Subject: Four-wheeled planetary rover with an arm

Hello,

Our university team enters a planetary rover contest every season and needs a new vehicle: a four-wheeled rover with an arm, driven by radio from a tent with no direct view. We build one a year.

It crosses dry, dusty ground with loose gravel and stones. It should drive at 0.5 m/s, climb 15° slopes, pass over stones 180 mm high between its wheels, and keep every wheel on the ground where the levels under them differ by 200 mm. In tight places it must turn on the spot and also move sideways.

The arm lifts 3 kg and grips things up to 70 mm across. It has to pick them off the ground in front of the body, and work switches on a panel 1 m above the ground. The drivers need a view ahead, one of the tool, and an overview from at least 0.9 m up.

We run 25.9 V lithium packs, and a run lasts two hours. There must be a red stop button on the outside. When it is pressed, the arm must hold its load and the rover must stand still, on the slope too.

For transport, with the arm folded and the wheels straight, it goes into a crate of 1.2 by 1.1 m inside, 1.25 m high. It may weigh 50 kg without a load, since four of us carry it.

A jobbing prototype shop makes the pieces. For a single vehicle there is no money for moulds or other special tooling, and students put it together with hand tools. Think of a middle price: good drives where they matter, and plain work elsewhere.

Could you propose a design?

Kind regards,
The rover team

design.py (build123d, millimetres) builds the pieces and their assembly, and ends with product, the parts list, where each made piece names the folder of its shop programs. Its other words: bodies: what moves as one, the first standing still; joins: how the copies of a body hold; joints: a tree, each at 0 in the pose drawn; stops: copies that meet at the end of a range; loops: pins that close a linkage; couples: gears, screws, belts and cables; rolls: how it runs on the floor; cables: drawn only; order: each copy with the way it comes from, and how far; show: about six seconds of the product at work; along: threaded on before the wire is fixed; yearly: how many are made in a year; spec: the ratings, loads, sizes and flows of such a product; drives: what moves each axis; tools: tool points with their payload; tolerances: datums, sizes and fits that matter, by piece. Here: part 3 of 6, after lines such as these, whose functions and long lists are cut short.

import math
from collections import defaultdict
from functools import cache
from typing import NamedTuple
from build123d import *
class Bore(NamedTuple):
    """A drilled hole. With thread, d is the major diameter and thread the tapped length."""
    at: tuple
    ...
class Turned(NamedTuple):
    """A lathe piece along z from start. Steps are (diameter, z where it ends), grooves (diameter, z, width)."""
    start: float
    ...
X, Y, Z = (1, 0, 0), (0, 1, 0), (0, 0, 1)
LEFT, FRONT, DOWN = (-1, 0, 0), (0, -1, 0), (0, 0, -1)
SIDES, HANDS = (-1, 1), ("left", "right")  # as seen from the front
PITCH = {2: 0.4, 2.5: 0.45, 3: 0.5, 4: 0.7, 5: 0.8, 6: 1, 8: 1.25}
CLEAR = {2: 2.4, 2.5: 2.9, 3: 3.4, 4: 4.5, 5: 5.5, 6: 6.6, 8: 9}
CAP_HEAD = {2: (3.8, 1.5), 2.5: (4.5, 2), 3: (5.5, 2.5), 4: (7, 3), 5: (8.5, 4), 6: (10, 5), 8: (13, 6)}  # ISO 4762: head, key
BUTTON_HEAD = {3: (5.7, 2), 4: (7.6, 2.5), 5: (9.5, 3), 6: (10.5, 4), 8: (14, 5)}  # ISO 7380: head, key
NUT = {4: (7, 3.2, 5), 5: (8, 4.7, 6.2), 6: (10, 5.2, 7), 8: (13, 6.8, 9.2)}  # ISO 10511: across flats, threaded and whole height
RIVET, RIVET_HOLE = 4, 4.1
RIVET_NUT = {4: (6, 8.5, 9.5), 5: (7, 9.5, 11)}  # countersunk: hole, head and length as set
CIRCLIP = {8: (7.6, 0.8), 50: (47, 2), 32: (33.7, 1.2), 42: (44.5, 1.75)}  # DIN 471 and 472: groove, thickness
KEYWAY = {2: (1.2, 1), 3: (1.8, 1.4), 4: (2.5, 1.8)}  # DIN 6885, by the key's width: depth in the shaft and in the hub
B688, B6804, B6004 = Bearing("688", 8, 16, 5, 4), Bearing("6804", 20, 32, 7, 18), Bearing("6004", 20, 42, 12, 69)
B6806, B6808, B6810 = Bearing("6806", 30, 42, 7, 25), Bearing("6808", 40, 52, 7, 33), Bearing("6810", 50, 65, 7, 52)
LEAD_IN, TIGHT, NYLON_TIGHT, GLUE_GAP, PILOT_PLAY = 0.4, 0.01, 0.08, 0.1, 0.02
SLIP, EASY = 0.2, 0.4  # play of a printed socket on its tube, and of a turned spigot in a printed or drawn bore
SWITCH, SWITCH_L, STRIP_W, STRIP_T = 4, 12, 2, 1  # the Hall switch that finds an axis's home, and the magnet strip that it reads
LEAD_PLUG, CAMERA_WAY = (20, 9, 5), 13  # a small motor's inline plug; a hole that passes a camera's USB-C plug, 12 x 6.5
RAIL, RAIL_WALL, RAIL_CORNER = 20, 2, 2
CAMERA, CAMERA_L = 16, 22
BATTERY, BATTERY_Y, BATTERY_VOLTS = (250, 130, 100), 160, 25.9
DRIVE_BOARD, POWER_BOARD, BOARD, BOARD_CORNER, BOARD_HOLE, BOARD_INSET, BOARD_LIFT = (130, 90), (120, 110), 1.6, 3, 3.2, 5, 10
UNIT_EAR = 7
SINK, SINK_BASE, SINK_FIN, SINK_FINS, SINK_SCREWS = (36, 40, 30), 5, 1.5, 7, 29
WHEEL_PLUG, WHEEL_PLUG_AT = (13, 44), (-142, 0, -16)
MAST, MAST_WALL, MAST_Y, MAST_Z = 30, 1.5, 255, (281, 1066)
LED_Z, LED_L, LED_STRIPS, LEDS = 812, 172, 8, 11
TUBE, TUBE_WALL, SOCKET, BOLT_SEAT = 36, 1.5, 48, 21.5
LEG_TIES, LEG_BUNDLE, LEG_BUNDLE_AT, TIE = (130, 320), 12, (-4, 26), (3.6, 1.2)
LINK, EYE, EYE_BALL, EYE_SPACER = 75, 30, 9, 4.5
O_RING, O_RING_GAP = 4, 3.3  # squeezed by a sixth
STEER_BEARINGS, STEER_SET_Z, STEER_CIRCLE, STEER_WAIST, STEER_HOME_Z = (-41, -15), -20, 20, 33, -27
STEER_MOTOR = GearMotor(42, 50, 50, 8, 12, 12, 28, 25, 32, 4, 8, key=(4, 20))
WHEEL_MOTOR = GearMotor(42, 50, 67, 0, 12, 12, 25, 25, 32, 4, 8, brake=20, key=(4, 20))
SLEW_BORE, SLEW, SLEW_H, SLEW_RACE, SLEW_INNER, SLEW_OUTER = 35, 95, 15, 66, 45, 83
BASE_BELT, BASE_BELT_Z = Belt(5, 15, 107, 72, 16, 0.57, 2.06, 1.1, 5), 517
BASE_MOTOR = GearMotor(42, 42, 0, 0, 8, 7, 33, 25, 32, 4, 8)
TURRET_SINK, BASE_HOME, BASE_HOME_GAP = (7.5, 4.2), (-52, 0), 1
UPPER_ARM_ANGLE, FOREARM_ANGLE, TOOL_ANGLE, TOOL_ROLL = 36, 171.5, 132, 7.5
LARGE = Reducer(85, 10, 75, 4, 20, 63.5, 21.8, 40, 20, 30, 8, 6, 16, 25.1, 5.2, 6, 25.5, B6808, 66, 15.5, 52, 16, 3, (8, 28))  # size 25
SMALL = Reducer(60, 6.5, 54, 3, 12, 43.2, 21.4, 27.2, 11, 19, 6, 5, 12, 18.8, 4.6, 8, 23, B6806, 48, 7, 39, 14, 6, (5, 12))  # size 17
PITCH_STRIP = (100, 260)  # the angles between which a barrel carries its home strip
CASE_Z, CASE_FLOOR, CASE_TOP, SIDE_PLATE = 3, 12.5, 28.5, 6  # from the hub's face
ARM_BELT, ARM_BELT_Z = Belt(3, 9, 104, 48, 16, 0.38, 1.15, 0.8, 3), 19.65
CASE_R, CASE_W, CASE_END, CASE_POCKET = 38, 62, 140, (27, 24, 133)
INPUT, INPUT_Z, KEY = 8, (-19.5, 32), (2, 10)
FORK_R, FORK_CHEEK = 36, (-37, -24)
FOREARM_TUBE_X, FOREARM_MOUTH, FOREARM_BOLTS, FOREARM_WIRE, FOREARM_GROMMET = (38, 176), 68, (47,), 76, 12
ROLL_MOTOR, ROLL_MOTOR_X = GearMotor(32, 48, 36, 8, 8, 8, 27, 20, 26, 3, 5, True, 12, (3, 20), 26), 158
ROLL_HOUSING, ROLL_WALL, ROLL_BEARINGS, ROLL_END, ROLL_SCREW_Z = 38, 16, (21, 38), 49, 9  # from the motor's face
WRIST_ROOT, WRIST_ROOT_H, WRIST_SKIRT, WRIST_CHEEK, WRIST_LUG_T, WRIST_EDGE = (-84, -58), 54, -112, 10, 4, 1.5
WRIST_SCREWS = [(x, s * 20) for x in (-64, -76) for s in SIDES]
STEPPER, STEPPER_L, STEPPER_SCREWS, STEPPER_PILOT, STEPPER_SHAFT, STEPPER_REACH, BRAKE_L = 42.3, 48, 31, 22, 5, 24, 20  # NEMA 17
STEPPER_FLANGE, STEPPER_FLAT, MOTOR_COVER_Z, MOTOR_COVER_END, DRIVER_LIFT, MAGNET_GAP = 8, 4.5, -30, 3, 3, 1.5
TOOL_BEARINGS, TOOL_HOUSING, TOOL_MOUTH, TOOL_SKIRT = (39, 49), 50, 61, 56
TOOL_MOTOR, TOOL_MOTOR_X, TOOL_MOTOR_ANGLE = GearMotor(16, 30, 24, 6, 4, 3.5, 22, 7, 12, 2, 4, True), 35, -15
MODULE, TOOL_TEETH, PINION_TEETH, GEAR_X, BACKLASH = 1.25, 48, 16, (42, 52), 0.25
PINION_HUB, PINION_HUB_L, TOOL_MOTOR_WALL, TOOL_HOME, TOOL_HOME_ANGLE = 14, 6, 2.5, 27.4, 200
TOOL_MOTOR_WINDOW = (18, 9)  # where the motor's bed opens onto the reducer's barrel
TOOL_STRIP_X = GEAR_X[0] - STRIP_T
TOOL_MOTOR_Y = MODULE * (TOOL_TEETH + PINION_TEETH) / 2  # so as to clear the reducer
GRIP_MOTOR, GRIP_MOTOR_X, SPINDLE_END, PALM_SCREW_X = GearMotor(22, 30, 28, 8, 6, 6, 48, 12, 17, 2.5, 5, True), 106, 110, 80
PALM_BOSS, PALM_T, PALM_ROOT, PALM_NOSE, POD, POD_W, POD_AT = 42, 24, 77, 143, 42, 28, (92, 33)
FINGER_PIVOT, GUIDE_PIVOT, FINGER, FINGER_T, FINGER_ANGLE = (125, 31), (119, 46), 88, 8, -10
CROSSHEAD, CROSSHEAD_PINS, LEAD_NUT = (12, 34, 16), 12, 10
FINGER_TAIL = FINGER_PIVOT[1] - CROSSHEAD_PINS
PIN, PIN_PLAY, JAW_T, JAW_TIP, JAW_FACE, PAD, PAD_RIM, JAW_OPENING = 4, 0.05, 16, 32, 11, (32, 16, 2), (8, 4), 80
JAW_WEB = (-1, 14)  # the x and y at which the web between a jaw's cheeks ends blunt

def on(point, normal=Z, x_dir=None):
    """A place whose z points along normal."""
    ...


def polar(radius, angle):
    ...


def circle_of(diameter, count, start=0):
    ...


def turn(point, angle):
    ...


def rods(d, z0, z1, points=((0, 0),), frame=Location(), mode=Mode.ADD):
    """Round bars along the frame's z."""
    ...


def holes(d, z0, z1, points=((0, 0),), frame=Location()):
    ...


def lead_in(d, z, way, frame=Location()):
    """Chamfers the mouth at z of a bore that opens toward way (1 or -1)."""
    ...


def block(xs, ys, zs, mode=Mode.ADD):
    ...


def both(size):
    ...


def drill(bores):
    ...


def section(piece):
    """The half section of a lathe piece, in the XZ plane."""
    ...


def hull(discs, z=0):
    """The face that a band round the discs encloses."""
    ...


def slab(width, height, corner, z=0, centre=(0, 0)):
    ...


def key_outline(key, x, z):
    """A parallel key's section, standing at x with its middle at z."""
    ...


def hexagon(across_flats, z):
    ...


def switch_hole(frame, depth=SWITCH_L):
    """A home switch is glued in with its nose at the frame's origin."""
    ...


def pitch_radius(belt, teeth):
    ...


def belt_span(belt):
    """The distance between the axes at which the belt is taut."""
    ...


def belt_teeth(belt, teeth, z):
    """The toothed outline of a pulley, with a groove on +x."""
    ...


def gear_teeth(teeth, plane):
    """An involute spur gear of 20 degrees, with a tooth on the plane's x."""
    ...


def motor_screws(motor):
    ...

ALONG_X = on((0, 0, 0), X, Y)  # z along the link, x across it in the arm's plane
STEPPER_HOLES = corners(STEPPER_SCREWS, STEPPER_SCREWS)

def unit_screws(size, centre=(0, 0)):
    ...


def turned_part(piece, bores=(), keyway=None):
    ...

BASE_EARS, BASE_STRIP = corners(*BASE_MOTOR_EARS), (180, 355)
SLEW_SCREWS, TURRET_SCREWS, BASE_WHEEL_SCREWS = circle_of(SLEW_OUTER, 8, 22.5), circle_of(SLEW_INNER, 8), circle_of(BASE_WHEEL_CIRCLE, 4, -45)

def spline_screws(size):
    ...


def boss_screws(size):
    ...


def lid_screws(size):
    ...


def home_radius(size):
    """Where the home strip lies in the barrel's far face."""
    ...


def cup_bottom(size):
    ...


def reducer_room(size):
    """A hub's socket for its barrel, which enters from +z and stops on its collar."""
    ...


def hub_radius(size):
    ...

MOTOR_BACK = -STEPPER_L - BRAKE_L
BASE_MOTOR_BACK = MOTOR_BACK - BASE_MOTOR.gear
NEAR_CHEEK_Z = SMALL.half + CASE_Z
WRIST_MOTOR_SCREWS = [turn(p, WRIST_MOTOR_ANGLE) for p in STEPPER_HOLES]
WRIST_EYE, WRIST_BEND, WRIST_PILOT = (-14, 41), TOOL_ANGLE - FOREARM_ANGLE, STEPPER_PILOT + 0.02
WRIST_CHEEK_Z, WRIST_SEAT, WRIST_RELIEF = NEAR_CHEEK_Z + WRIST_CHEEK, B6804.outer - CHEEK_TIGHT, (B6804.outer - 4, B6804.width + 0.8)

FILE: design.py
WRIST_CHEEK_HOLES = [Bore((x, y, NEAR_CHEEK_Z), Z, d, WRIST_CHEEK + 0.5) for d, points in (
    (6.5, [turn(p, WRIST_BEND) for p in lid_screws(SMALL)]),  # the way to the lid's screws
    (CLEAR[3], WRIST_MOTOR_SCREWS), (CLEAR[4], WRIST_SCREWS), (6, [WRIST_EYE])) for x, y in points]  # cables are tied to the eye
WRIST_HEAD_SEAT = (6.2, WRIST_CHEEK - SIDE_PLATE)


def wrist_cheek_outline(z, lug=True):
    end, side = WRIST_ROOT[0] + 4, WRIST_ROOT_H / 2 - 4
    if lug:
        return hull([(0, 0, CASE_R), (*WRIST_EYE, 8), (end, side, 4), (end, -side, 4)], z)
    return hull([(0, 0, CASE_R - 0.5), (end, side, 3.5), (end, -side, 3.5)], z)


@cache
def make_wrist_cheek():
    """Aluminium, like the other motors' plates: it spreads the stepper's heat, and keeps bearing and motor in line when warm."""
    low, high = NEAR_CHEEK_Z, WRIST_CHEEK_Z
    with BuildPart() as cheek:
        extrude(wrist_cheek_outline(low, lug=False), WRIST_CHEEK - WRIST_LUG_T)
        extrude(wrist_cheek_outline(high), -WRIST_LUG_T)  # the tool's gear swings under this lug
        fillet(cheek.edges().group_by(Axis.Z)[-1], WRIST_EDGE)
        holes(WRIST_SEAT, low, low + B6804.width)
        lead_in(WRIST_SEAT, low, -1)
        holes(WRIST_RELIEF[0], low, low + WRIST_RELIEF[1])
        holes(WRIST_PILOT, low, high)
        lead_in(WRIST_PILOT, high, 1)
        drill(WRIST_CHEEK_HOLES)
        holes(WRIST_HEAD_SEAT[0], low, low + WRIST_HEAD_SEAT[1], WRIST_MOTOR_SCREWS)
    return cheek.part


TOOL_MOTOR_FRAME = Rot(TOOL_MOTOR_ANGLE, 0, 0) * Pos(0, TOOL_MOTOR_Y) * ALONG_X
TOOL_CLIP_X = TOOL_BEARINGS[1] + B6806.width
TOOL_SWITCH = Rot(TOOL_HOME_ANGLE, 0, 0) * on((TOOL_STRIP_X - 1, TOOL_HOME, 0), LEFT, Y)
PINION_W = GEAR_X[1] - GEAR_X[0]
PINION = Turned(0, [(MODULE * (PINION_TEETH + 2), PINION_W), (PINION_HUB, PINION_W + PINION_HUB_L)], [(TOOL_MOTOR.shaft, PINION_W + PINION_HUB_L)])
PINION_HOLES = [Bore((PINION_HUB / 2, 0, PINION_W + PINION_HUB_L / 2), LEFT, 4, 8, 6.9)]


@cache
def make_wrist_hub():
    """The tool points along x; its roll motor lies on +y, a little toward the far cheek."""
    with BuildPart() as hub:
        extrude(hull([(0, 0, hub_radius(SMALL)), (TOOL_BEARINGS[0], -22, 2), (TOOL_BEARINGS[0], 22, 2)], -SMALL.half), 2 * SMALL.half)
        chamfer(hub.edges().group_by(Axis.Z)[0] + hub.edges().group_by(Axis.Z)[-1], 0.8)
        rods(TOOL_HOUSING, TOOL_BEARINGS[0] + 0.5, TOOL_MOUTH, frame=ALONG_X)
        boss = (TOOL_MOTOR_X - 8, TOOL_STRIP_X - 1)
        rods(TOOL_MOTOR.d + 5, *boss, frame=TOOL_MOTOR_FRAME)
        with Locations(TOOL_MOTOR_FRAME):
            block((20 - TOOL_MOTOR_Y, 0), both(TOOL_MOTOR.d + 2), boss)
        rods(SWITCH + 4, 0, SWITCH_L, frame=TOOL_SWITCH)
        reducer_room(SMALL)
        switch_hole(TOOL_SWITCH, SWITCH_L + 3)
        with Locations(TOOL_SWITCH):
            block((0, SWITCH_L), both(3), (SWITCH_L, SWITCH_L + 3), Mode.SUBTRACT)  # the lead's way
        holes(B6806.outer - 4, hub_radius(SMALL) - 1, TOOL_MOUTH, frame=ALONG_X)
        holes(B6806.nylon_seat, TOOL_BEARINGS[0], TOOL_MOUTH, frame=ALONG_X)
        lead_in(B6806.outer, TOOL_MOUTH, 1, ALONG_X)
        holes(CIRCLIP[42][0], TOOL_CLIP_X, TOOL_CLIP_X + CIRCLIP[42][1] + 0.15, frame=ALONG_X)
        block((TOOL_BEARINGS[0] - LEAD_PLUG[2] - 1, TOOL_BEARINGS[0] + 0.5), (-SOCKET, 0), both(LEAD_PLUG[1] + 2), Mode.SUBTRACT)  # passes the grip motor's plug
        holes(TOOL_MOTOR.d + 0.5, -FORK_R, TOOL_MOTOR_X, frame=TOOL_MOTOR_FRAME)
        with BuildSketch(Plane(TOOL_MOTOR_FRAME.position, X, FRONT)):
            SlotOverall(*TOOL_MOTOR_WINDOW)
        extrude(amount=TOOL_MOTOR.d * 0.75, mode=Mode.SUBTRACT)
        holes(TOOL_MOTOR.pilot + 0.2, TOOL_MOTOR_X, TOOL_MOTOR_X + TOOL_MOTOR_WALL, frame=TOOL_MOTOR_FRAME)
        holes(TOOL_MOTOR.shaft + 1.5, TOOL_MOTOR_X, TOOL_MOUTH, frame=TOOL_MOTOR_FRAME)
        holes(CLEAR[TOOL_MOTOR.screw], TOOL_MOTOR_X, TOOL_MOUTH, motor_screws(TOOL_MOTOR), TOOL_MOTOR_FRAME)
        holes(4.2, TOOL_MOTOR_X + TOOL_MOTOR_WALL, TOOL_MOUTH, motor_screws(TOOL_MOTOR), TOOL_MOTOR_FRAME)
    return hub.part


@cache
def make_tool_pinion():
    """Steel, with a set screw on the motor's flat."""
    with BuildPart() as pinion:
        revolve(section(PINION), Axis.Z)
        extrude(gear_teeth(PINION_TEETH, Plane.XY), PINION_W + PINION_HUB_L, mode=Mode.INTERSECT)
        drill(PINION_HOLES)
    return pinion.part


# ---------------------------------------------------------------- Gripper: x along the tool, the jaws open along y

TOOL_SPINDLE = Turned(TOOL_BEARINGS[0], [(B6806.bore, TOOL_BEARINGS[0] + B6806.width), (33, TOOL_BEARINGS[1]), (B6806.bore, SPINDLE_END)],
                      [(GRIP_MOTOR.d + 0.4, GRIP_MOTOR_X), (GRIP_MOTOR.pilot + 0.1, SPINDLE_END)])
PALM_SCREWS = [on((PALM_SCREW_X, 0, 0), (0, *polar(1, angle))) for angle in (30, 150, 270)]
TOOL_SPINDLE_HOLES = [*(Bore((x, y, SPINDLE_END), DOWN, CLEAR[2.5], SPINDLE_END - GRIP_MOTOR_X + 1) for x, y in motor_screws(GRIP_MOTOR)),
                      *(Bore((x, y, PALM_SCREW_X), (-x, -y, 0), 3, 6.5, 5.2) for x, y in circle_of(B6806.bore, 3, 30))]
POD_CAMERA = on((POD_AT[0] + POD / 2 - CAMERA_L - 1, 0, POD_AT[1]), X)
GUIDE_OFFSET = (GUIDE_PIVOT[0] - FINGER_PIVOT[0], GUIDE_PIVOT[1] - FINGER_PIVOT[1])


def crosshead_x(gap):
    """Where the crosshead stands when the pads are so far apart."""
    return FINGER_PIVOT[0] + FINGER_TAIL * math.tan(math.asin((gap / 2 + PAD[2] + JAW_FACE - FINGER_PIVOT[1]) / FINGER))


CROSSHEAD_X = FINGER_PIVOT[0] + FINGER_TAIL * math.tan(math.radians(FINGER_ANGLE))
STOP_PINS = [(crosshead_x(JAW_OPENING) + CROSSHEAD[0] / 2 + PIN / 2, s * 8) for s in SIDES]  # either side of the screw, so that the crosshead stops square
PALM_PINS = [*((x, s * y) for x, y in (FINGER_PIVOT, GUIDE_PIVOT) for s in SIDES), *STOP_PINS]
LINK_PINS, FINGER_SLOT_Y = [(0, 0), (FINGER, 0)], 1 - FINGER_TAIL
SLOT_PINS, JAW_PINS = [(0, s * CROSSHEAD_PINS) for s in SIDES], [(0, 0), GUIDE_OFFSET]


@cache
def make_tool_spindle():
    return turned_part(TOOL_SPINDLE, TOOL_SPINDLE_HOLES)

@cache
def make_palm():
    gx, gy = GUIDE_PIVOT
    with BuildPart() as palm:
        extrude(hull([(PALM_ROOT, 12, 6), (PALM_ROOT, -12, 6), (gx, -gy, 7), (PALM_NOSE - 10, -24, 10), (PALM_NOSE - 10, 24, 10), (gx, gy, 7)], -PALM_T / 2), PALM_T)
        chamfer(palm.edges().group_by(Axis.Z)[0] + palm.edges().group_by(Axis.Z)[-1], 1.5)
        rods(PALM_BOSS, TOOL_MOUTH, SPINDLE_END - 8, frame=ALONG_X)
        rods(TOOL_SKIRT, GEAR_X[1], TOOL_MOUTH + 1, frame=ALONG_X)  # carries the gear, and keeps dust off the bearings
        with Locations(ALONG_X * Pos(0, 0, TOOL_MOUTH + 4)):
            Cone(TOOL_SKIRT / 2, PALM_BOSS / 2 - 1, 6)
        with Locations(ALONG_X * Pos(0, 0, SPINDLE_END)):
            Cone(PALM_BOSS / 2, PALM_T / 2 + 1, 16)
        extrude(gear_teeth(TOOL_TEETH, Plane.YZ.offset(GEAR_X[0])), GEAR_X[1] - GEAR_X[0])
        rods(POD, *both(POD_W), frame=on((POD_AT[0], 0, POD_AT[1]), Y))
        holes(CAMERA + SLIP, 0, POD, frame=POD_CAMERA)
        holes(CAMERA_WAY, CAMERA_L - POD, 0, frame=POD_CAMERA)  # ends at the pod's back, short of the skirt
        rods(2 * TOOL_HOME - STRIP_W, TOOL_STRIP_X, GEAR_X[0], frame=ALONG_X)  # the home strip is laid round this rim
        holes(TOOL_HOUSING + 1, TOOL_STRIP_X, TOOL_MOUTH + 0.6, frame=ALONG_X)
        holes(B6806.bore + SLIP, TOOL_MOUTH, SPINDLE_END, frame=ALONG_X)
        lead_in(B6806.bore + SLIP, TOOL_MOUTH + 0.6, -1, ALONG_X)
        holes(GRIP_MOTOR.d + 1, SPINDLE_END, SPINDLE_END + 3.5, frame=ALONG_X)
        block((SPINDLE_END + 3, PALM_NOSE), both(CROSSHEAD[1] + 0.6), both(CROSSHEAD[2] + 0.5), Mode.SUBTRACT)
        for s in SIDES:
            block((SPINDLE_END + 1, PALM_NOSE), (s * CROSSHEAD[1] / 2, s * 2 * gy), both(FINGER_T + 0.5), Mode.SUBTRACT)
        holes(PIN, *both(PALM_T), PALM_PINS)
        for frame in PALM_SCREWS:
            holes(CLEAR[3], 0, PALM_BOSS, frame=frame)
            holes(6.5, B6806.bore / 2 + 4.5, PALM_BOSS + 10, frame=frame)
    return palm.part


@cache
def make_crosshead():
    length, width, height = CROSSHEAD
    with BuildPart() as crosshead:
        Box(length, width, height)
        chamfer(crosshead.edges().filter_by(Axis.X), 0.8)
        for s in SIDES:
            block(both(length), (s * (LEAD_NUT / 2 + 2), s * width), both(FINGER_T + 0.5), Mode.SUBTRACT)
        holes(LEAD_NUT + GLUE_GAP, *both(length), frame=ALONG_X)
        holes(LEAD_NUT + 2.2, *(length / 2 - z for z in (2, 0)), frame=ALONG_X)
        holes(PIN, *both(height), SLOT_PINS)
    return crosshead.part


def finger_outline():
    with BuildSketch() as outline:
        add(hull([(0, 0, 7), (FINGER, 0, 5.5)]))
        add(hull([(0, 0, 7), (0, 4 - FINGER_TAIL, 7), (14, -2, 4)]))
    return outline.sketch


@cache
def make_finger():
    """Its forked tail takes one of the crosshead's pins, and with it half the lead screw's thrust; so it is metal."""
    with BuildPart() as finger:
        extrude(finger_outline(), FINGER_T / 2, both=True)
        holes(PIN + PIN_PLAY, *both(FINGER_T), LINK_PINS)
        with BuildSketch():
            with Locations((0, FINGER_SLOT_Y - 5)):
                SlotCenterToCenter(10, PIN + PIN_PLAY, rotation=90)
        extrude(amount=FINGER_T / 2, both=True, mode=Mode.SUBTRACT)
    return finger.part


@cache
def make_guide_link():
    with BuildPart() as link:
        with BuildSketch(Plane.XY.offset(-FINGER_T / 2)):
            with Locations((FINGER / 2, 0)):
                SlotCenterToCenter(FINGER, 10)
        extrude(amount=FINGER_T)
        holes(PIN + PIN_PLAY, *both(FINGER_T), LINK_PINS)
    return link.part


@cache
def make_jaw():
    """Its origin is the finger's pin, and its face looks to -y."""
    with BuildPart() as jaw:
        extrude(hull([(-4, 3 - JAW_FACE, 3), (JAW_TIP - 1, 1 - JAW_FACE, 1), (JAW_TIP - 2, 5 - JAW_FACE, 2), (*GUIDE_OFFSET, 6)], -JAW_T / 2), JAW_T)
        extrude(hull([(0, 0, 7), (*GUIDE_OFFSET, 7), (-20, 20, 7), (-20, -JAW_FACE, 7)], -FINGER_T / 2 - 0.25), FINGER_T + 0.5, mode=Mode.SUBTRACT)
        block((-JAW_TIP, JAW_WEB[0]), both(2 * JAW_TIP), both(FINGER_T + 0.5), Mode.SUBTRACT)
        block(both(2 * JAW_TIP), (JAW_WEB[1], JAW_TIP), both(FINGER_T + 0.5), Mode.SUBTRACT)
        holes(PIN, *both(JAW_T), JAW_PINS)
    return jaw.part


@cache
def make_pad():
    """A frame, which bears at its rim and so holds a load against turning; its window beds a stone."""
    with BuildPart() as pad:
        extrude(slab(*PAD[:2], 2), PAD[2])
        extrude(slab(PAD[0] - 2 * PAD_RIM[0], PAD[1] - 2 * PAD_RIM[1], 2), PAD[2], mode=Mode.SUBTRACT)
    return pad.part


# ---------------------------------------------------------------- Bought parts

def spun(*points):
    """A face in the XZ plane through (radius, z) points."""
    with BuildSketch(Plane.XZ) as face:
        Polygon(*points, align=None)
    return face.sketch


def shank(d, length):
    return (0, -length), (0.38 * d, -length), (d / 2, 0.12 * d - length), (d / 2, 0)


@cache
def make_cap_screw(d, length):
    head, key = CAP_HEAD[d]
    with BuildPart() as screw:
        revolve(spun(*shank(d, length), (head / 2, 0), (head / 2, 0.9 * d), (head / 2 - 0.1 * d, d), (0, d)), Axis.Z)
        extrude(hexagon(key, d), -0.55 * d, mode=Mode.SUBTRACT)
    return screw.part


@cache
def make_button_screw(d, length):
    head, key = BUTTON_HEAD[d]
    with BuildPart() as screw:
        revolve(spun(*shank(d, length), (head / 2, 0), (head / 2, 0.08 * d), (0.44 * head, 0.25 * d), (0.62 * key, 0.55 * d), (0, 0.55 * d)), Axis.Z)
        extrude(hexagon(key, 0.55 * d), -0.35 * d, mode=Mode.SUBTRACT)
    return screw.part


@cache
def make_set_screw(d, length):
    with BuildPart() as screw:
        revolve(spun(*shank(d, length), (0, 0)), Axis.Z)
        extrude(hexagon(d / 2, 0), -0.4 * d, mode=Mode.SUBTRACT)
    return screw.part


@cache
def make_tapping_screw(d, length):
    with BuildPart() as screw:
        revolve(spun((0, -length), (0.3, -length), (d / 2, 0.8 * d - length), (d / 2, 0), (2.75, 0), (2.75, 1.4), (1.8, 2.4), (0, 2.4)), Axis.Z)
        block(both(2.8), both(0.7), (1.2, 2.4), Mode.SUBTRACT)
        block(both(0.7), both(2.8), (1.2, 2.4), Mode.SUBTRACT)
    return screw.part


@cache
def make_lock_nut(d):
    flats, height, top = NUT[d]
    with BuildPart() as nut:
        extrude(hexagon(flats, 0), height)
        rods(0.9 * flats, height, top)
        holes(d, 0, 2 * height)
    return nut.part


@cache
def make_thin_nut(d):
    with BuildPart() as nut:
        extrude(hexagon(NUT[d][0], 0), d / 2)
        holes(d, 0, d)
    return nut.part


@cache
def make_ring(outer, bore, z0, z1):
    """Washers, spacers, inserts and standoffs."""
    with BuildPart() as ring:
        rods(outer, z0, z1)
        holes(bore, z0, z1)
    return ring.part


@cache
def make_flanged(outer, bore, length, flange, thick):
    """Clinch nuts, bushes and the lead nut: the flange stands on z = 0."""
    with BuildPart() as bush:
        rods(outer, -length, 0)
        rods(flange, 0, thick)
        holes(bore, -length, thick)
    return bush.part


@cache
def make_pin(d, z0, z1):
    with BuildPart() as pin:
        rods(d, z0, z1)
        chamfer(pin.edges().filter_by(GeomType.CIRCLE), 0.1 * d)
    return pin.part


@cache
def make_knurled_pin(length):
    with BuildPart() as pin:
        add(make_pin(PIN, 0, length))
        rods(PIN + NYLON_TIGHT, 0.78 * length, length - 0.5)
    return pin.part


@cache
def make_key(width, length):
    with BuildPart() as key:
        with BuildSketch():
            SlotOverall(length, width)
        extrude(amount=width)
    return key.part


STRIPS = {  # as glued in: middle radius, radial and axial size, and the angles between which it lies
    "Steering strip": ((STEER_WAIST - STRIP_T) / 2, STRIP_T, STRIP_W, (90, 210)),
    "Roll strip": ((ROLL_HOUSING - STRIP_T) / 2, STRIP_T, STRIP_W, (105, 270)),
    "Base strip": (-BASE_HOME[0], STRIP_W, STRIP_T, BASE_STRIP),
    "Large strip": (home_radius(LARGE), STRIP_W, STRIP_T, PITCH_STRIP),
    "Small strip": (home_radius(SMALL), STRIP_W, STRIP_T, PITCH_STRIP),
    "Tool strip": (TOOL_HOME, STRIP_W, STRIP_T, [TOOL_HOME_ANGLE - 90 - TOOL_ROLL + angle for angle in (0, 180)]),
}


def strip_length(name):
    radius, _, _, (start, end) = STRIPS[name]
    return round(radius * math.radians(end - start))


@cache
def make_home_strip(name):
    """An arc about z, from +x on; it stands on z = 0."""
    radius, radial, axial, (start, end) = STRIPS[name]
    with BuildPart() as strip:
        with BuildSketch(Plane.XZ):
            with Locations((radius, axial / 2)):
                Rectangle(radial, axial)
        revolve(axis=Axis.Z, revolution_arc=end - start)
    return strip.part


@cache
def make_rivet(grip):
    with BuildPart() as rivet:
        revolve(spun((1.2, 1.7), (2.8, 1.4), (4.2, 0.6), (4.2, 0), (RIVET / 2, 0), (RIVET / 2, -grip), (2.9, -grip), (2.9, -grip - 1.6), (2.2, -grip - 4), (1.2, -grip - 4)), Axis.Z)
    return rivet.part


@cache
def make_rivet_nut(d):
    """As set in a rail's wall, which lies under z = 0."""
    (hole, head, length), neck = RIVET_NUT[d], d / 2 + 0.3
    r, collar = hole / 2, 0.675 * hole
    with BuildPart() as nut:
        revolve(spun((neck, 0), (head / 2, 0), (r, r - head / 2), (r, -RAIL_WALL), (collar, -RAIL_WALL), (collar, -RAIL_WALL - 1.3), (r, -RAIL_WALL - 2),
                     (r, -length), (d / 2, -length), (d / 2, -length / 2), (neck, -length / 2)), Axis.Z)
    return nut.part


@cache
def make_box(length, width, height):
    """Chips, thermal pads and small plugs, which stand on z = 0."""
    with BuildPart() as box:
        extrude(slab(length, width, 0.5), height)
    return box.part


@cache
def make_heat_sink():
    length, width, height = SINK
    with BuildPart() as sink:
        block(both(length), both(width), (0, SINK_BASE))
        with Locations((0, 0, height / 2)):
            with GridLocations(0, (width - SINK_FIN) / (SINK_FINS - 1), 1, SINK_FINS):
                Box(length, SINK_FIN, height)
        holes(3, 0, SINK_BASE + 1, [(x, 0) for x in both(SINK_SCREWS)])
    return sink.part


@cache
def make_bearing_inner(size):
    rim = size.bore / 2 + 0.16 * (size.outer - size.bore)
    with BuildPart() as ring:
        revolve(spun((size.bore / 2 + 0.3, 0), (rim, 0), (rim, size.width), (size.bore / 2 + 0.3, size.width), (size.bore / 2, size.width - 0.3), (size.bore / 2, 0.3)), Axis.Z)
    return ring.part


@cache
def make_bearing_outer(size):
    """With its balls and seals."""
    lip, r = size.bore / 2 + 0.16 * (size.outer - size.bore) + 0.2, size.outer / 2
    with BuildPart() as ring:
        revolve(spun((lip, 0), (r - 0.3, 0), (r, 0.3), (r, size.width - 0.3), (r - 0.3, size.width), (lip, size.width)), Axis.Z)
    return ring.part


@cache
def make_circlip(size, inside):
    groove, thick = CIRCLIP[size]
    band = -(groove - size) / 2 - 0.05 * size if inside else (size - groove) / 2 + 0.07 * size + 0.6
    with BuildPart() as clip:
        with BuildSketch():
            Circle(max(groove / 2, groove / 2 + band))
            Circle(min(groove / 2, groove / 2 + band), mode=Mode.SUBTRACT)
            with Locations((0, -size / 2)):
                Rectangle(0.16 * size, size / 2, mode=Mode.SUBTRACT)
        extrude(amount=thick)
    return clip.part


@cache
def make_o_ring():
    with BuildPart() as ring:
        Torus((STEER_MOTOR.d + O_RING) / 2, O_RING / 2)
    return ring.part


@cache
def make_grommet(hole, bore, wall, flange, lip):
    """The wall lies under z = 0."""
    with BuildPart() as grommet:
        rods(flange, -wall - lip, lip)
        fillet(grommet.edges().filter_by(GeomType.CIRCLE), 0.4 * lip)
        holes(flange + 1, -wall, 0)
        rods(hole, -wall, 0)
        holes(bore, -wall - lip, lip)
    return grommet.part


@cache
def make_tube_grommet():
    """Bent to the forearm's tube, which lies along z."""
    across, inner = on((0, 0, 0), LEFT), TUBE / 2 - TUBE_WALL
    with BuildPart() as grommet:
        rods(FOREARM_GROMMET + 3, inner - 2, TUBE / 2 + 1.2, frame=across)
        add(make_ring(TUBE, 2 * inner, *both(TUBE)), mode=Mode.SUBTRACT)
        rods(FOREARM_GROMMET, inner - 2, TUBE / 2 + 1.2, frame=across)
        holes(FOREARM_GROMMET - 3, 0, TUBE, frame=across)
    return grommet.part


@cache
def make_leg_tie():
    """Round the leg and its cables, which lie on +x."""
    (width, thick), reach = TIE, math.hypot(*LEG_BUNDLE_AT)
    with BuildPart() as tie:
        for more, mode in ((thick, Mode.ADD), (0, Mode.SUBTRACT)):
            extrude(hull([(0, 0, TUBE / 2 + more), (reach, 0, LEG_BUNDLE / 2 + more)], -width / 2), width, mode=mode)
    return tie.part


@cache
def make_rod_end():
    """The ball's bore is z, and the shank points along x."""
    with BuildPart() as eye:
        Cylinder(9, 6.75)
        rods(10, 7.7, EYE, frame=ALONG_X)
        extrude(Plane.YZ * hexagon(11, EYE - 5), 5)
        holes(6, EYE - 12, EYE, frame=ALONG_X)
        Sphere(6.38, mode=Mode.SUBTRACT)
    return eye.part


@cache
def make_rod_end_ball():
    with BuildPart() as ball:
        Sphere(6.35)
        Box(13, 13, EYE_BALL, mode=Mode.INTERSECT)
        holes(6, *both(EYE_BALL))
    return ball.part


@cache
def make_gear_motor(motor):
    end, can = -motor.gear - motor.can, motor.can_d or motor.d
    with BuildPart() as case:
        rods(motor.d, -motor.gear, 0)
        chamfer(case.edges().filter_by(GeomType.CIRCLE), LEAD_IN)
        rods(motor.pilot, 0, 2)
        if motor.can:
            rods(can, end, -motor.gear)
        if motor.brake:
            rods(0.8 * can, end - motor.brake, end)
        if motor.capped:
            rods(0.8 * can, end - motor.brake - motor.encoder, end - motor.brake)
        elif motor.encoder:
            rods(0.8 * motor.d, end - 0.3 * motor.encoder, end)
            rods(0.35 * motor.d, end - motor.encoder, end)  # the encoder's magnet
            block((0.22 * motor.d, 0.38 * motor.d), both(0.3 * motor.d), (end - 0.8 * motor.encoder, end))  # keyed socket
        holes(motor.screw, -motor.deep, 0, motor_screws(motor))
        holes(motor.shaft + 0.2, -motor.deep, 2)
    return case.part


@cache
def make_motor_shaft(d, flat, reach, inside, key=()):
    """A keyed shaft comes with its key fitted."""
    with BuildPart() as shaft:
        rods(d, -inside, reach)
        chamfer(shaft.edges().group_by(Axis.Z)[-1], 0.3)
        if flat < d:
            block((flat - d / 2, d), both(d), (3, reach), Mode.SUBTRACT)
        if key:
            extrude(key_outline(key, d / 2 - KEYWAY[key[0]][0], reach - 1 - key[1] / 2), key[0])
    return shaft.part


def make_gear_motor_shaft(motor):
    return make_motor_shaft(motor.shaft, motor.flat, motor.reach, motor.deep, motor.key)


def stepper_slice(z0, z1):
    with BuildPart() as part:
        block(both(STEPPER), both(STEPPER), (z0, z1))
        chamfer(part.edges().filter_by(Axis.Z), 4.5)
    return part.part


@cache
def make_stepper_flange():
    with BuildPart() as flange:
        add(stepper_slice(-STEPPER_FLANGE, 0))
        rods(STEPPER_PILOT, 0, 2)
        holes(STEPPER_SHAFT + 0.2, -STEPPER_FLANGE, 2)
        holes(3, -4.5, 0, STEPPER_HOLES)
    return flange.part


@cache
def make_stepper_body(z0, z1, magnet=0):
    """A stator or a brake. The encoder's magnet stands so far out of its back."""
    with BuildPart() as body:
        add(stepper_slice(z0, z1))
        if magnet:
            rods(6, z0 - magnet, z0)
            holes(3, z0, z0 + 7, STEPPER_HOLES)
    return body.part


@cache
def make_stepper_driver():
    """Its encoder looks at the motor's shaft, below z = 0."""
    with BuildPart() as driver:
        extrude(slab(STEPPER, STEPPER, 4), BOARD)
        holes(3.2, 0, BOARD, STEPPER_HOLES)
        for s in SIDES:
            block(both(22), (s * 13, s * 20), (BOARD, BOARD + 7))  # keyed sockets for supply, CAN, motor and brake
    return driver.part


@cache
def make_display():
    with BuildPart() as display:
        block(both(30), both(11), (BOARD, BOARD + 4))
    return display.part


@cache
def make_slew_outer():
    race, mid = SLEW_RACE / 2 + 0.25, SLEW_H / 2
    with BuildPart() as ring:
        revolve(spun((race, 0), (SLEW / 2, 0), (SLEW / 2, SLEW_H), (race, SLEW_H), (race, mid + 4), (race + 4, mid), (race, mid - 4)), Axis.Z)
        holes(CLEAR[4], 0, SLEW_H, SLEW_SCREWS)
        holes(8, SLEW_H - 4.4, SLEW_H, SLEW_SCREWS)
    return ring.part


@cache
def make_slew_inner():
    race, mid = SLEW_RACE / 2 - 0.25, SLEW_H / 2
    with BuildPart() as ring:
        revolve(spun((SLEW_BORE / 2, 0), (race, 0), (race, mid - 4.2), (race + 4.2, mid), (race, mid + 4.2), (race, SLEW_H), (SLEW_BORE / 2, SLEW_H)), Axis.Z)
        holes(4, 0, SLEW_H, TURRET_SCREWS)
    return ring.part


@cache
def make_circular_spline(size):
    with BuildPart() as ring:
        rods(size.outer, size.seat, size.seat + size.width)
        chamfer(ring.edges().filter_by(GeomType.CIRCLE), LEAD_IN)
        holes(size.cup + 0.1, size.seat, size.seat + size.width)
        holes(size.screw + 0.5, size.seat, size.seat + size.width, spline_screws(size))
        holes(size.screw, size.seat, size.seat + size.width, lid_screws(size))
    return ring.part


def cup_floor(size):
    return cup_bottom(size) + round(0.084 * size.cup, 1)


@cache
def make_flexspline(size):
    r, t, low, top, boss = size.cup / 2 - 0.15, 0.008 * size.cup, cup_bottom(size), size.seat + size.width, size.boss / 2
    with BuildPart() as cup:
        revolve(spun((size.boss_bore / 2, low), (boss, low), (boss, low + t), (r - 4 * t, low + t), (r, low + 5 * t), (r, top), (r - 1.5 * t, top),
                     (r - 1.5 * t, low + 5.5 * t), (r - 4.5 * t, low + 2.2 * t), (boss, low + 2.2 * t), (boss, cup_floor(size)), (size.boss_bore / 2, cup_floor(size))), Axis.Z)
        holes(CLEAR[size.boss_screw], low, cup_floor(size), boss_screws(size))
    return cup.part


def wave_screw_z(size):
    return size.seat + size.width + size.hub_rise / 2


@cache
def make_wave_generator(size, bore):
    top = size.seat + size.width
    with BuildPart() as plug:
        rods(0.965 * size.cup, size.seat, top - 0.3)
        rods(size.hub, size.seat, top + size.hub_rise)
        holes(bore, size.seat, top + size.hub_rise)
        holes(3, 0, size.hub, frame=on((0, 0, wave_screw_z(size)), X))
    return plug.part


@cache
def make_belt(belt):
    large, small, span = pitch_radius(belt, belt.large), pitch_radius(belt, belt.small), belt_span(belt)
    slope = math.asin((large - small) / span)
    wrap, run = large * (math.pi / 2 + slope), span * math.cos(slope)

    def point(s, out):
        """So far along the pitch line from the back of the large wheel, and so far outside it."""
        s = (s + belt.teeth * belt.pitch / 2) % (belt.teeth * belt.pitch) - belt.teeth * belt.pitch / 2
        side, s = math.copysign(1, s), abs(s)
        if s < wrap:
            return -(large + out) * math.cos(s / large), side * (large + out) * math.sin(s / large)
        if s < wrap + run:
            return (large + out) * math.sin(slope) + (s - wrap) * math.cos(slope), side * ((large + out) * math.cos(slope) - (s - wrap) * math.sin(slope))
        angle = math.pi / 2 - slope - (s - wrap - run) / small
        return span + (small + out) * math.cos(angle), side * (small + out) * math.sin(angle)

    tooth = ((-0.32, 0), (-0.15, 0.9), (0.15, 0.9), (0.32, 0))
    with BuildPart() as loop:
        extrude(hull([(0, 0, large + belt.back), (span, 0, small + belt.back)], -belt.width / 2), belt.width)
        with BuildSketch():
            Polygon(*[point((k + along) * belt.pitch, 0.03 - belt.land - deep * belt.tooth) for k in range(belt.teeth) for along, deep in tooth][::-1], align=None)
        extrude(amount=belt.width, both=True, mode=Mode.SUBTRACT)
    return loop.part


def pulley_half(belt):
    return belt.width / 2 + 1.85


def pulley_hub(belt):
    return belt.set_screw + 3


@cache
def make_pulley(belt, bore, flanges=SIDES):
    """The belt runs on z = 0 and the hub stands above it."""
    half, radius = pulley_half(belt), pitch_radius(belt, belt.small)
    with BuildPart() as pulley:
        extrude(belt_teeth(belt, belt.small, -half), 2 * half)
        for s in flanges:
            rods(2 * radius + 3, s * (half - 1.2), s * half)
        rods(1.6 * radius, half, half + pulley_hub(belt))
        holes(bore, -half, half + pulley_hub(belt))
        holes(belt.set_screw, 0, radius, frame=on((0, 0, half + pulley_hub(belt) / 2), X))
    return pulley.part


@cache
def make_battery():
    with BuildPart() as pack:
        extrude(slab(*BATTERY[:2], 4), BATTERY[2])
        block(both(24), both(12), (BATTERY[2], BATTERY[2] + 8))  # XT90 socket
    return pack.part


@cache
def make_cased_unit(size):
    """A case with a screw ear at each end and its sockets on top."""
    with BuildPart() as unit:
        extrude(slab(*size[:2], 4), size[2])
        extrude(slab(16, size[1] + 4 * UNIT_EAR, 5), 2)
        holes(CLEAR[4], 0, 2, unit_screws(size))
        for s in SIDES:
            block(both(size[0] - 16), (s * (size[1] / 2 - 14), s * (size[1] / 2 - 4)), (size[2], size[2] + 6))
    return unit.part


@cache
def make_panel_switch(hole, collar, body):
    """The collar seats on z = 0; the contacts lie behind the threaded neck."""
    with BuildPart() as switch:
        rods(collar, 0, 6)
        rods(hole, -14, 0)
        rods(hole - 2, -body, -14)
        holes(hole / 2 + 0.2, -6, 6)
    return switch.part


@cache
def make_panel_nut(d):
    with BuildPart() as nut:
        extrude(hexagon(d + 3 if d > 10 else 8, 0), 3)
        holes(d, 0, 3)
    return nut.part


@cache
def make_stop_head():
    with BuildPart() as head:
        rods(30, 10, 22)
        fillet(head.edges().group_by(Axis.Z)[-1], 6)
        rods(8, -2, 10)
    return head.part


@cache
def make_isolator_knob():
    with BuildPart() as knob:
        rods(28, 6.2, 11)
        extrude(slab(40, 9, 4, 11), 13)
        rods(11, -6, 6.2)
    return knob.part


@cache
def make_aerial():
    with BuildPart() as aerial:
        rods(14, 18, 56)
        fillet(aerial.edges().group_by(Axis.Z)[-1], 4)
        rods(10, 0, 18)
        rods(6.35, -10, 0)  # SMA bulkhead, 1/4-36
    return aerial.part


@cache
def make_wheel_plug():
    d, length = WHEEL_PLUG
    with BuildPart() as plug:
        revolve(spun((0, 0), (d / 4, 0), (d / 2 - 1, 10), (d / 2 - 1, 18), (d / 2, 18), (d / 2, length - 18), (d / 2 - 1, length - 18),
                     (d / 2 - 1, length - 10), (d / 4, length), (0, length)), Axis.Z)
    return plug.part


@cache
def make_camera():
    with BuildPart() as camera:
        rods(CAMERA, 0, CAMERA_L)
        chamfer(camera.edges().filter_by(GeomType.CIRCLE), LEAD_IN)
        holes(9, CAMERA_L - 1.5, CAMERA_L)
    return camera.part


@cache
def make_led_strip():
    with BuildPart() as strip:
        block((MAST / 2 - 1, MAST / 2 + 1), both(8), (0, LED_L))
        holes(MAST + 0.06, 0, LED_L)
        with Locations(*[(MAST / 2 + 2, 0, (k + 0.5) * LED_L / LEDS) for k in range(LEDS)]):
            Box(2, 5, 5)
    return strip.part


# ---------------------------------------------------------------- List of pieces

ALUMINIUM, SHEET, NYLON, PETG = "aluminium 6061-T6", "aluminium 5052-H32", "PA12", "PETG"
BARE, PANELLING, WHITE, BLACK = "aluminium", "#7d7a69 paint", "#f0efea plastic", "#17171a plastic"
GREY, BLUE, ORANGE = "#3d3e44 plastic", "#1f3fa0 plastic", "#e08a1e plastic"


def made(material, finish, *names, folder=None):
    return {name: {"folder": folder or name.lower().replace(" ", "_"), "material": material, "finish": finish} for name in names}


def bought(title, material, **parts):
    """The parts of one unit as sold: name = (finish, grams, threads...)."""
    return {name.replace("_", " "): {"bought": title, "material": material, "finish": finish, "grams": grams, **({"threads": threads} if threads else {})}
            for name, (finish, grams, *threads) in parts.items()}


def thread(d, start, end, male=False, pitch=None):
    return {"male": male, "d": d, "pitch": pitch or PITCH[d], "from": [round(k, 3) for k in start], "to": [round(k, 3) for k in end]}


def threads(d, points, z0, z1):
    return [thread(d, (x, y, z0), (x, y, z1)) for x, y in points]


def motor_threads(motor):
    return threads(motor.screw, motor_screws(motor), 0, -motor.deep)


def spline_threads(size):
    return threads(size.screw, lid_screws(size), size.seat + size.width, size.seat)


def nut_thread(d):
    return thread(d, (0, 0, -RIVET_NUT[d][2] / 2), (0, 0, -RIVET_NUT[d][2]))


def radial_thread(z, inner, outer, d=3):
    return thread(d, (outer, 0, z), (inner, 0, z))


def marked(word, pieces):
    return {name: {**entry, word: True} for name, entry in pieces.items()}


def pulley_thread(belt, bore):
    return radial_thread(pulley_half(belt) + pulley_hub(belt) / 2, bore / 2, 0.8 * pitch_radius(belt, belt.small), belt.set_screw)


PIECES = {
    **made(ALUMINIUM, BARE, "Side rail", "Top rail", "Front rail", "End rail", "Mast rail", "Cross beam", "Pivot beam", "Deck beam", "Post", "Pivot plate", "Motor plate", "Mast",
           "Leg", "Stub axle", "Pivot spacer", "Bar post", "Bar hub", "Bar spacer", "Crank", "Differential bar", "Steering housing", "Steering spindle",
           "Nave", "Drive hub", "Hub plate", "Base plate", "Base motor plate", "Base hub", "Turret plate", "Shoulder side plate", "Large barrel", "Small barrel",
           "Large trunnion", "Small trunnion", "Large lid", "Small lid", "Input pulley", "Upper arm tube", "Arm sleeve", "Forearm tube",
           "Roll housing", "Roll sleeve", "Tool spindle"),
    **made(ALUMINIUM, "orange paint", "Motor carrier"),
    **made(ALUMINIUM, "#f0efea paint", "Elbow side plate", "Wrist cheek"),
    **made("aluminium 7075-T6", BARE, "Tray rail", "Roll spindle"),
    **made("aluminium 7075-T6", "#3d3e44 anodised aluminium", "Finger"),
    **made("steel C45", "bright steel", "Input shaft"),
    **made("steel C45", "blackened steel", "Tool pinion"),
    **made(SHEET, PANELLING, "Front panel", "Rear panel", "Side panel", "Box lid", "Mast lid"),
    **made(SHEET, BARE, "Floor", "Tray", "Wheel bracket"),
    **made("acrylic", "clear", "Front pane", "Slotted pane", "Side pane"),
    **made("acetal (POM)", WHITE, "Deck"),
    **made("rubber", "black rubber", "Jaw pad"),
    **made(NYLON, "black rubber", "Tyre", "Straight tyre"),
    **made("FR4", "green", "Drive board", "Arm board", "Power board"),
    **made(PETG, WHITE, "Left front border", "Right front border", "Side border", "Camera plate", "Rim ring", "Base flange"),
    **made(PETG, BLUE, "Guide bar"),
    **made(PETG, BLACK, "Mast foot"),
    **made(PETG, "#4b5a6e plastic", "Stop console"),
    **made(NYLON, WHITE, "Rocker hub", "Steering sleeve", "Rim", "Elbow fork", "Elbow hub", "Wrist fork", "Elbow belt case"),
    **made(NYLON, BLACK, "Camera housing", "Mast head", "Battery cradle", "Cable guide", "Cable bridge", "Shoulder hub", "Shoulder cover", "Shoulder belt case"),
    **made(NYLON, BLUE, "Base wheel", "Shoulder cheek"),
    **made(NYLON, "#85858a plastic", "Mast clamp"),
    **made(NYLON, GREY, "Wrist hub", "Palm", "Crosshead", "Guide link", "Jaw"),
    **made(NYLON, WHITE, "Shoulder cap", folder="bearing_cap"), **made(NYLON, ORANGE, "Elbow cap", folder="bearing_cap"),
    **made(NYLON, ORANGE, "Shoulder motor cover", folder="motor_cover"), **made(NYLON, WHITE, "Motor cover", folder="motor_cover"),

    **bought("planetary gear motor 42 mm with power-off brake 0.1 N m 4 W, 24 V, 120 to 1, 50 rpm, 6 N m, 2.8 A, gearhead for 15 N m, shaft 12 with key", "steel",
             Wheel_motor=("zinc steel", 770, *motor_threads(WHEEL_MOTOR)), Wheel_motor_shaft=("bright steel", 30)),
    **bought("planetary gear motor 42 mm with encoder, 24 V, 500 to 1, 12 rpm, 8 N m, 1.2 A, gearhead for 15 N m, shaft 12 with key", "steel",
             Steering_motor=("zinc steel", 600, *motor_threads(STEER_MOTOR)), Steering_motor_shaft=("bright steel", 33)),
    **bought("high-torque planetary gear motor 32 mm with encoder and power-off brake 3 W, 24 V, 720 to 1, 7.5 rpm, 8 N m, 0.9 A, shaft 8 with key", "steel",
             Roll_motor=("zinc steel", 370, *motor_threads(ROLL_MOTOR)), Roll_motor_shaft=("bright steel", 12)),
    **bought("planetary gear motor 16 mm with encoder, 24 V, 256 to 1, 27 rpm, 0.85 N m, 0.4 A", "steel",
             Tool_motor=("black paint", 65, *motor_threads(TOOL_MOTOR)), Tool_motor_shaft=("bright steel", 2)),
    **bought("gear motor 22 mm with encoder, lead screw 6 x 1 and nut, 24 V, 85 rpm, 500 N, 0.5 A", "steel",
             Grip_motor=("zinc steel", 110, *motor_threads(GRIP_MOTOR)), Grip_screw=("bright steel", 10), Grip_nut=("brass", 6)),
    **bought("stepper NEMA 17, 1.7 A, with planetary gearbox 20 to 1, 8 N m, output on two ball bearings for 600 N, power-off brake 24 V 4 W and encoder magnet", "steel",
             Base_gearbox=("zinc steel", 270, *motor_threads(BASE_MOTOR)), Base_motor_shaft=("bright steel", 16),
             Base_motor=("black paint", 520, *threads(3, STEPPER_HOLES, BASE_MOTOR_BACK, BASE_MOTOR_BACK + 7))),
    **bought("stepper NEMA 17 x 48, 0.55 N m, 2 A, with power-off brake 24 V 4 W and encoder magnet", "steel",
             Stepper_flange=("aluminium", 53, *threads(3, STEPPER_HOLES, 0, -4.5)), Stepper_stator=("black paint", 313), Stepper_shaft=("bright steel", 4),
             Stepper_brake=("black paint", 150, *threads(3, STEPPER_HOLES, MOTOR_BACK, MOTOR_BACK + 7))),
    **bought("closed-loop stepper driver with magnetic encoder, logic supply, brake output, two switch inputs and CAN, 12 to 48 V, 3 A", "FR4",
             Stepper_driver=("black plastic", 20), Driver_display=("#35c8e0 plastic", 3)),
    **bought("strain wave gear set, size 25, ratio 100, 67 N m rated, hub with Oldham coupling and set screw", "steel",
             Large_circular_spline=("bright steel", 210, *spline_threads(LARGE)), Large_flexspline=("bright steel", 84),
             Large_wave_generator=("bright steel", 126, radial_thread(wave_screw_z(LARGE), INPUT / 2, LARGE.hub / 2))),
    **bought("strain wave gear set, size 17, ratio 100, 24 N m rated, hub with Oldham coupling and set screw", "steel",
             Small_circular_spline=("bright steel", 75, *spline_threads(SMALL)), Small_flexspline=("bright steel", 30),
             Small_wave_generator=("bright steel", 45, radial_thread(wave_screw_z(SMALL), INPUT / 2, SMALL.hub / 2)),
             Wrist_wave_generator=("bright steel", 47, radial_thread(wave_screw_z(SMALL), STEPPER_SHAFT / 2, SMALL.hub / 2))),
    **bought("bolted crossed roller bearing 35 x 95 x 15, static 22.3 kN", "bearing steel",
             Slewing_outer_ring=("bright steel", 371), Slewing_inner_ring=("bright steel", 249, *threads(4, TURRET_SCREWS, SLEW_H, 0))),
    **bought("pulley 16-3M-09 with one flange, bored 5, with hub and set screw", "aluminium", Motor_pulley=("aluminium", 7, pulley_thread(ARM_BELT, STEPPER_SHAFT))),
    **bought("flanged pulley 16-5M-15, bored 8, with hub and set screw", "steel", Base_pulley=("zinc steel", 70, pulley_thread(BASE_BELT, BASE_MOTOR.shaft))),
    **marked("flexible", bought("timing belt HTD 312-3M-9, endless", "rubber", Arm_belt=("black rubber", 7))),
    **marked("flexible", bought("timing belt HTD 535-5M-15, endless", "rubber", Base_belt=("black rubber", 30))),
    **bought("rod end SI6T/K, ISO 12240-4, female M6", "steel",
             Rod_end=("zinc steel", 19.6, thread(6, (EYE, 0, 0), (EYE - 12, 0, 0))), Rod_end_ball=("chrome", 5.4)),
    **bought("rubber stopper 10 x 6", "rubber", Sight_plug=("black rubber", 0.6), Cheek_plug=("black rubber", 0.6)),
    **bought("rubber bush 20 x 22, bonded to a steel tube 10 x 6.2", "rubber", Buffer=("black rubber", 14)),
    **bought("knurled pin 4 x 16, straight knurl at one end", "steel", Short_pin=("bright steel", 1.6)),
    **bought("knurled pin 4 x 24, straight knurl at one end", "steel", Long_pin=("bright steel", 2.4)),
    **bought("large or penny washer ISO7093 M8, 24 x 2, zinc steel", "steel", Large_washer=("zinc steel", 6)),
    **bought("steel spacer for rod ends, bore 6.2, outside 9, 4.5 long", "steel", Rod_end_spacer=("zinc steel", 1.2)),
    **bought("round spacer M5 x 18, bore 5.3, outside 8, aluminium", "aluminium", Crush_sleeve_M5=("aluminium", 1.4)),
    **bought("round spacer M5 x 12, bore 5.3, outside 8, aluminium", "aluminium", Deck_sleeve=("aluminium", 0.9)),
    **bought("round spacer M5 x 5, bore 5.3, outside 8, steel", "steel", Guide_sleeve=("zinc steel", 1.1)),
    **bought("round spacer M8 x 18, bore 8.4, outside 12, aluminium", "aluminium", Crush_sleeve_M8=("aluminium", 2.8)),
    **bought("round spacer M3 x 3, bore 3.2, outside 6, nylon", "nylon", Driver_spacer=("white plastic", 0.1)),
    **bought("round spacer M3 x 4, bore 3.2, outside 6, nylon", "nylon", Sink_spacer=("white plastic", 0.1)),
    **bought("motor bridge chip DRV8432, HSOP-36", "epoxy", Wheel_bridge=("black plastic", 2)),
    **bought("self-adhesive thermal pad 16 x 11 x 0.5, 6 W/mK", "silicone", Thermal_pad=("grey rubber", 0.3)),
    **bought("finned heat sink 36 x 40 x 30, 6 K/W, tapped M3", "aluminium",
             Heat_sink=("black paint", 45, *threads(3, [(x, 0) for x in both(SINK_SCREWS)], 0, SINK_BASE + 1))),
    **bought("Hall switch 4 x 12 with flying lead, 5 mT, 3 to 24 V, open collector", "brass", Home_switch=("black plastic", 1)),
    **bought("parallel key DIN6885 A 2 x 2 x 10, steel C45", "steel C45", Key=("bright steel", 0.3)),
    **bought("parallel key DIN6885 A 4 x 4 x 16, steel C45", "steel C45", Roll_key=("bright steel", 1.9)),
    **marked("set", bought("blind rivet 4 x 8, dome, aluminium, grip 3 to 5", "aluminium", Panel_rivet=("aluminium", 0.7), Floor_rivet=("aluminium", 0.7))),
    **marked("set", bought("blind rivet nut M4, countersunk head, sheet 1.5-3.5, steel", "steel", Rivet_nut_M4=("zinc steel", 1.2, nut_thread(4)))),
    **marked("set", bought("blind rivet nut M5, countersunk head, sheet 1.5-3.5, steel", "steel", Rivet_nut_M5=("zinc steel", 1.8, nut_thread(5)))),
    **bought("sealed inline plug and socket, 4 poles, keyed, 10 A", "PA6", Wheel_plug=("black plastic", 7)),
    **bought("inline plug and socket, up to 10 poles in two rows, keyed, 2 A", "PA6", Lead_plug=("black plastic", 1.5), Bus_plug=(BLUE, 1.5)),
    **bought("inline plug and socket, 3 poles, keyed, 15 A", "PA6", Supply_plug=(ORANGE, 3)),
    **marked("flexible", bought("spiral retaining ring without lugs for a 42 bore, 1.75 thick, groove 44.5 x 1.85", "spring steel", Circlip_42=("blackened steel", 5.4))),
    **marked("flexible", bought("spiral retaining ring without lugs for a 32 bore, 1.2 thick, groove 33.7 x 1.3", "spring steel", Circlip_32=("blackened steel", 2.2))),
    **marked("flexible", bought("shaft circlip DIN 471 50 x 2, groove 47 x 2.15", "spring steel", Circlip_50=("blackened steel", 10))),
    **marked("flexible", bought("shaft circlip DIN 471 8 x 0.8, groove 7.6 x 0.9", "spring steel", Circlip_8=("blackened steel", 0.2))),

    **marked("flexible", bought("rubber grommet for a 35 mm hole, 35 x 28, 1.5 mm panel", "rubber", Grommet=("black rubber", 5))),
    **marked("flexible", bought("rubber grommet for a 12 mm hole, 12 x 9, 1.5 mm panel", "rubber", Tube_grommet=("black rubber", 0.5))),
    **marked("flexible", bought("cable tie 3.6 x 200, nylon, 180 N", "PA6", Leg_tie=("white plastic", 0.7))),
    **marked("flexible", bought("hook-and-loop cable strap 11 mm", "fabric", Mast_band=("black plastic", 1))),
    **marked("flexible", bought("hook-and-loop cable strap 5 mm", "fabric", Arm_band=("black plastic", 0.5))),
    **marked("flexible", bought("LED strip with current regulators, 20 to 36 V, 1.7 W, white, self-adhesive", "polyimide", LED_strip=("white plastic", 3))),
    **bought("lithium-ion battery 25.9 V 20 Ah, with protection board, thermistor and XT90 socket", "ABS", Battery=("#2a5db0 plastic", 3500)),
    **bought("bolt-down fuse 50 A 58 V in a covered holder", "PA6", Main_fuse=("black plastic", 45)),
    **bought("DC contactor 100 A, coil 9 to 36 V 3 W", "PA6", Contactor=("black plastic", 190)),
    **bought("DC-DC converter 18 to 36 V in, 12 V 5 A out", "aluminium", Converter=("aluminium", 110)),
    **bought("Wi-Fi radio 5 GHz, 12 V 6 W", "ABS", Radio=("white plastic", 80)),
    **bought("fanless computer with two CAN and four USB ports, 12 V 15 W", "aluminium", Computer=("#55585c paint", 420)),
    **bought("USB camera 16 mm with lead and USB-C plug, 5 V 1 W", "aluminium", Camera=("black paint", 12)),
    **bought("stub aerial 5 GHz on an SMA bulkhead", "brass",
             Aerial=("black plastic", 18, thread(6.35, (0, 0, 0), (0, 0, -10), True, 0.7)), Aerial_nut=("brass", 0.6, thread(6.35, (0, 0, 0), (0, 0, 3), pitch=0.7))),
    **bought("latching mushroom stop switch LA16, 2 NC, 24 V 3 A", "PA6",
             Stop_button=("yellow plastic", 10, thread(16, (0, 0, 0), (0, 0, -14), True, 1)), Stop_button_head=("red plastic", 6),
             Stop_button_nut=("grey plastic", 1.5, thread(16, (0, 0, 0), (0, 0, 3), pitch=1))),
    **bought("battery isolator switch 22 mm, 48 V 100 A", "PA6",
             Isolator=("black plastic", 60, thread(22, (0, 0, 0), (0, 0, -14), True, 1)), Isolator_knob=("red plastic", 10),
             Isolator_nut=("zinc steel", 5, thread(22, (0, 0, 0), (0, 0, 3), pitch=1))),
    "O-ring": {"bought": "ORING 42x4"},
    "Link stud": {"bought": "ROD M6x35"},
}
for _size in (B688, B6804, B6004, B6806, B6808, B6810):
    for _ring, _share in (("inner", 0.35), ("outer", 0.65)):
        _title = f"sealed ball bearing {_size.code}-2RS, {_size.bore} x {_size.outer} x {_size.width}"
        PIECES[f"Bearing {_size.code} {_ring}"] = {"bought": _title, "material": "bearing steel", "finish": "bright steel", "grams": round(_share * _size.grams, 1)}
for _name in STRIPS:
    _title = f"flexible magnet strip {STRIP_W} x {STRIP_T}, one pole a face, cut to {strip_length(_name)} long"
    PIECES[_name] = {"bought": _title, "material": "rubber", "finish": "black rubber", "grams": round(0.007 * strip_length(_name), 1), "flexible": True}

STANDARDS = {"Cap screw": "ISO4762", "Button screw": "ISO7380", "Set screw": "ISO4026", "Tapping screw": "TAPPING", "Lock nut": "ISO10511",
             "Thin nut": "ISO4035", "Insert": "INSERT", "Clinch nut": "CLINCH", "Standoff": "STANDOFF", "Washer": "ISO7089", "Dowel": "ISO2338"}


def standard(kind, size):
    PIECES[f"{kind} {size}"] = {"bought": f"{STANDARDS[kind]} {size}"}
    return f"{kind} {size}"


# ---------------------------------------------------------------- Layout and order of assembly
# Screws in tapped metal get medium threadlocker, and bolts have lock nuts. Legs and arm tubes are roughened and set in their sockets with epoxy;
# their cross bolts fit their holes, clock them while it cures, and back it up.
# Each turning axis has a home switch, over which a magnet strip lies from home to past one end of the range and nowhere else. The switch so tells
# on which side of home the axis stands: it turns toward the strip's edge, and its motor's encoder counts from there. The tool roll's two ends
# meet, and there the count that was saved at switch-off decides, since its gear can't be turned by hand. The jaws home on their open stop.

PLACES, BODIES = defaultdict(list), defaultdict(list)
JOINS, JOINTS, COUPLES, LOOPS, STOPS, DRIVES, WHEELS = [], [], [], [], [], [], []
MARKS = {}  # frames that the cables start from


def join(how, copies, *others):
    JOINS.extend([copy, other, how] for copy in ([copies] if isinstance(copies, str) else copies) for other in others)
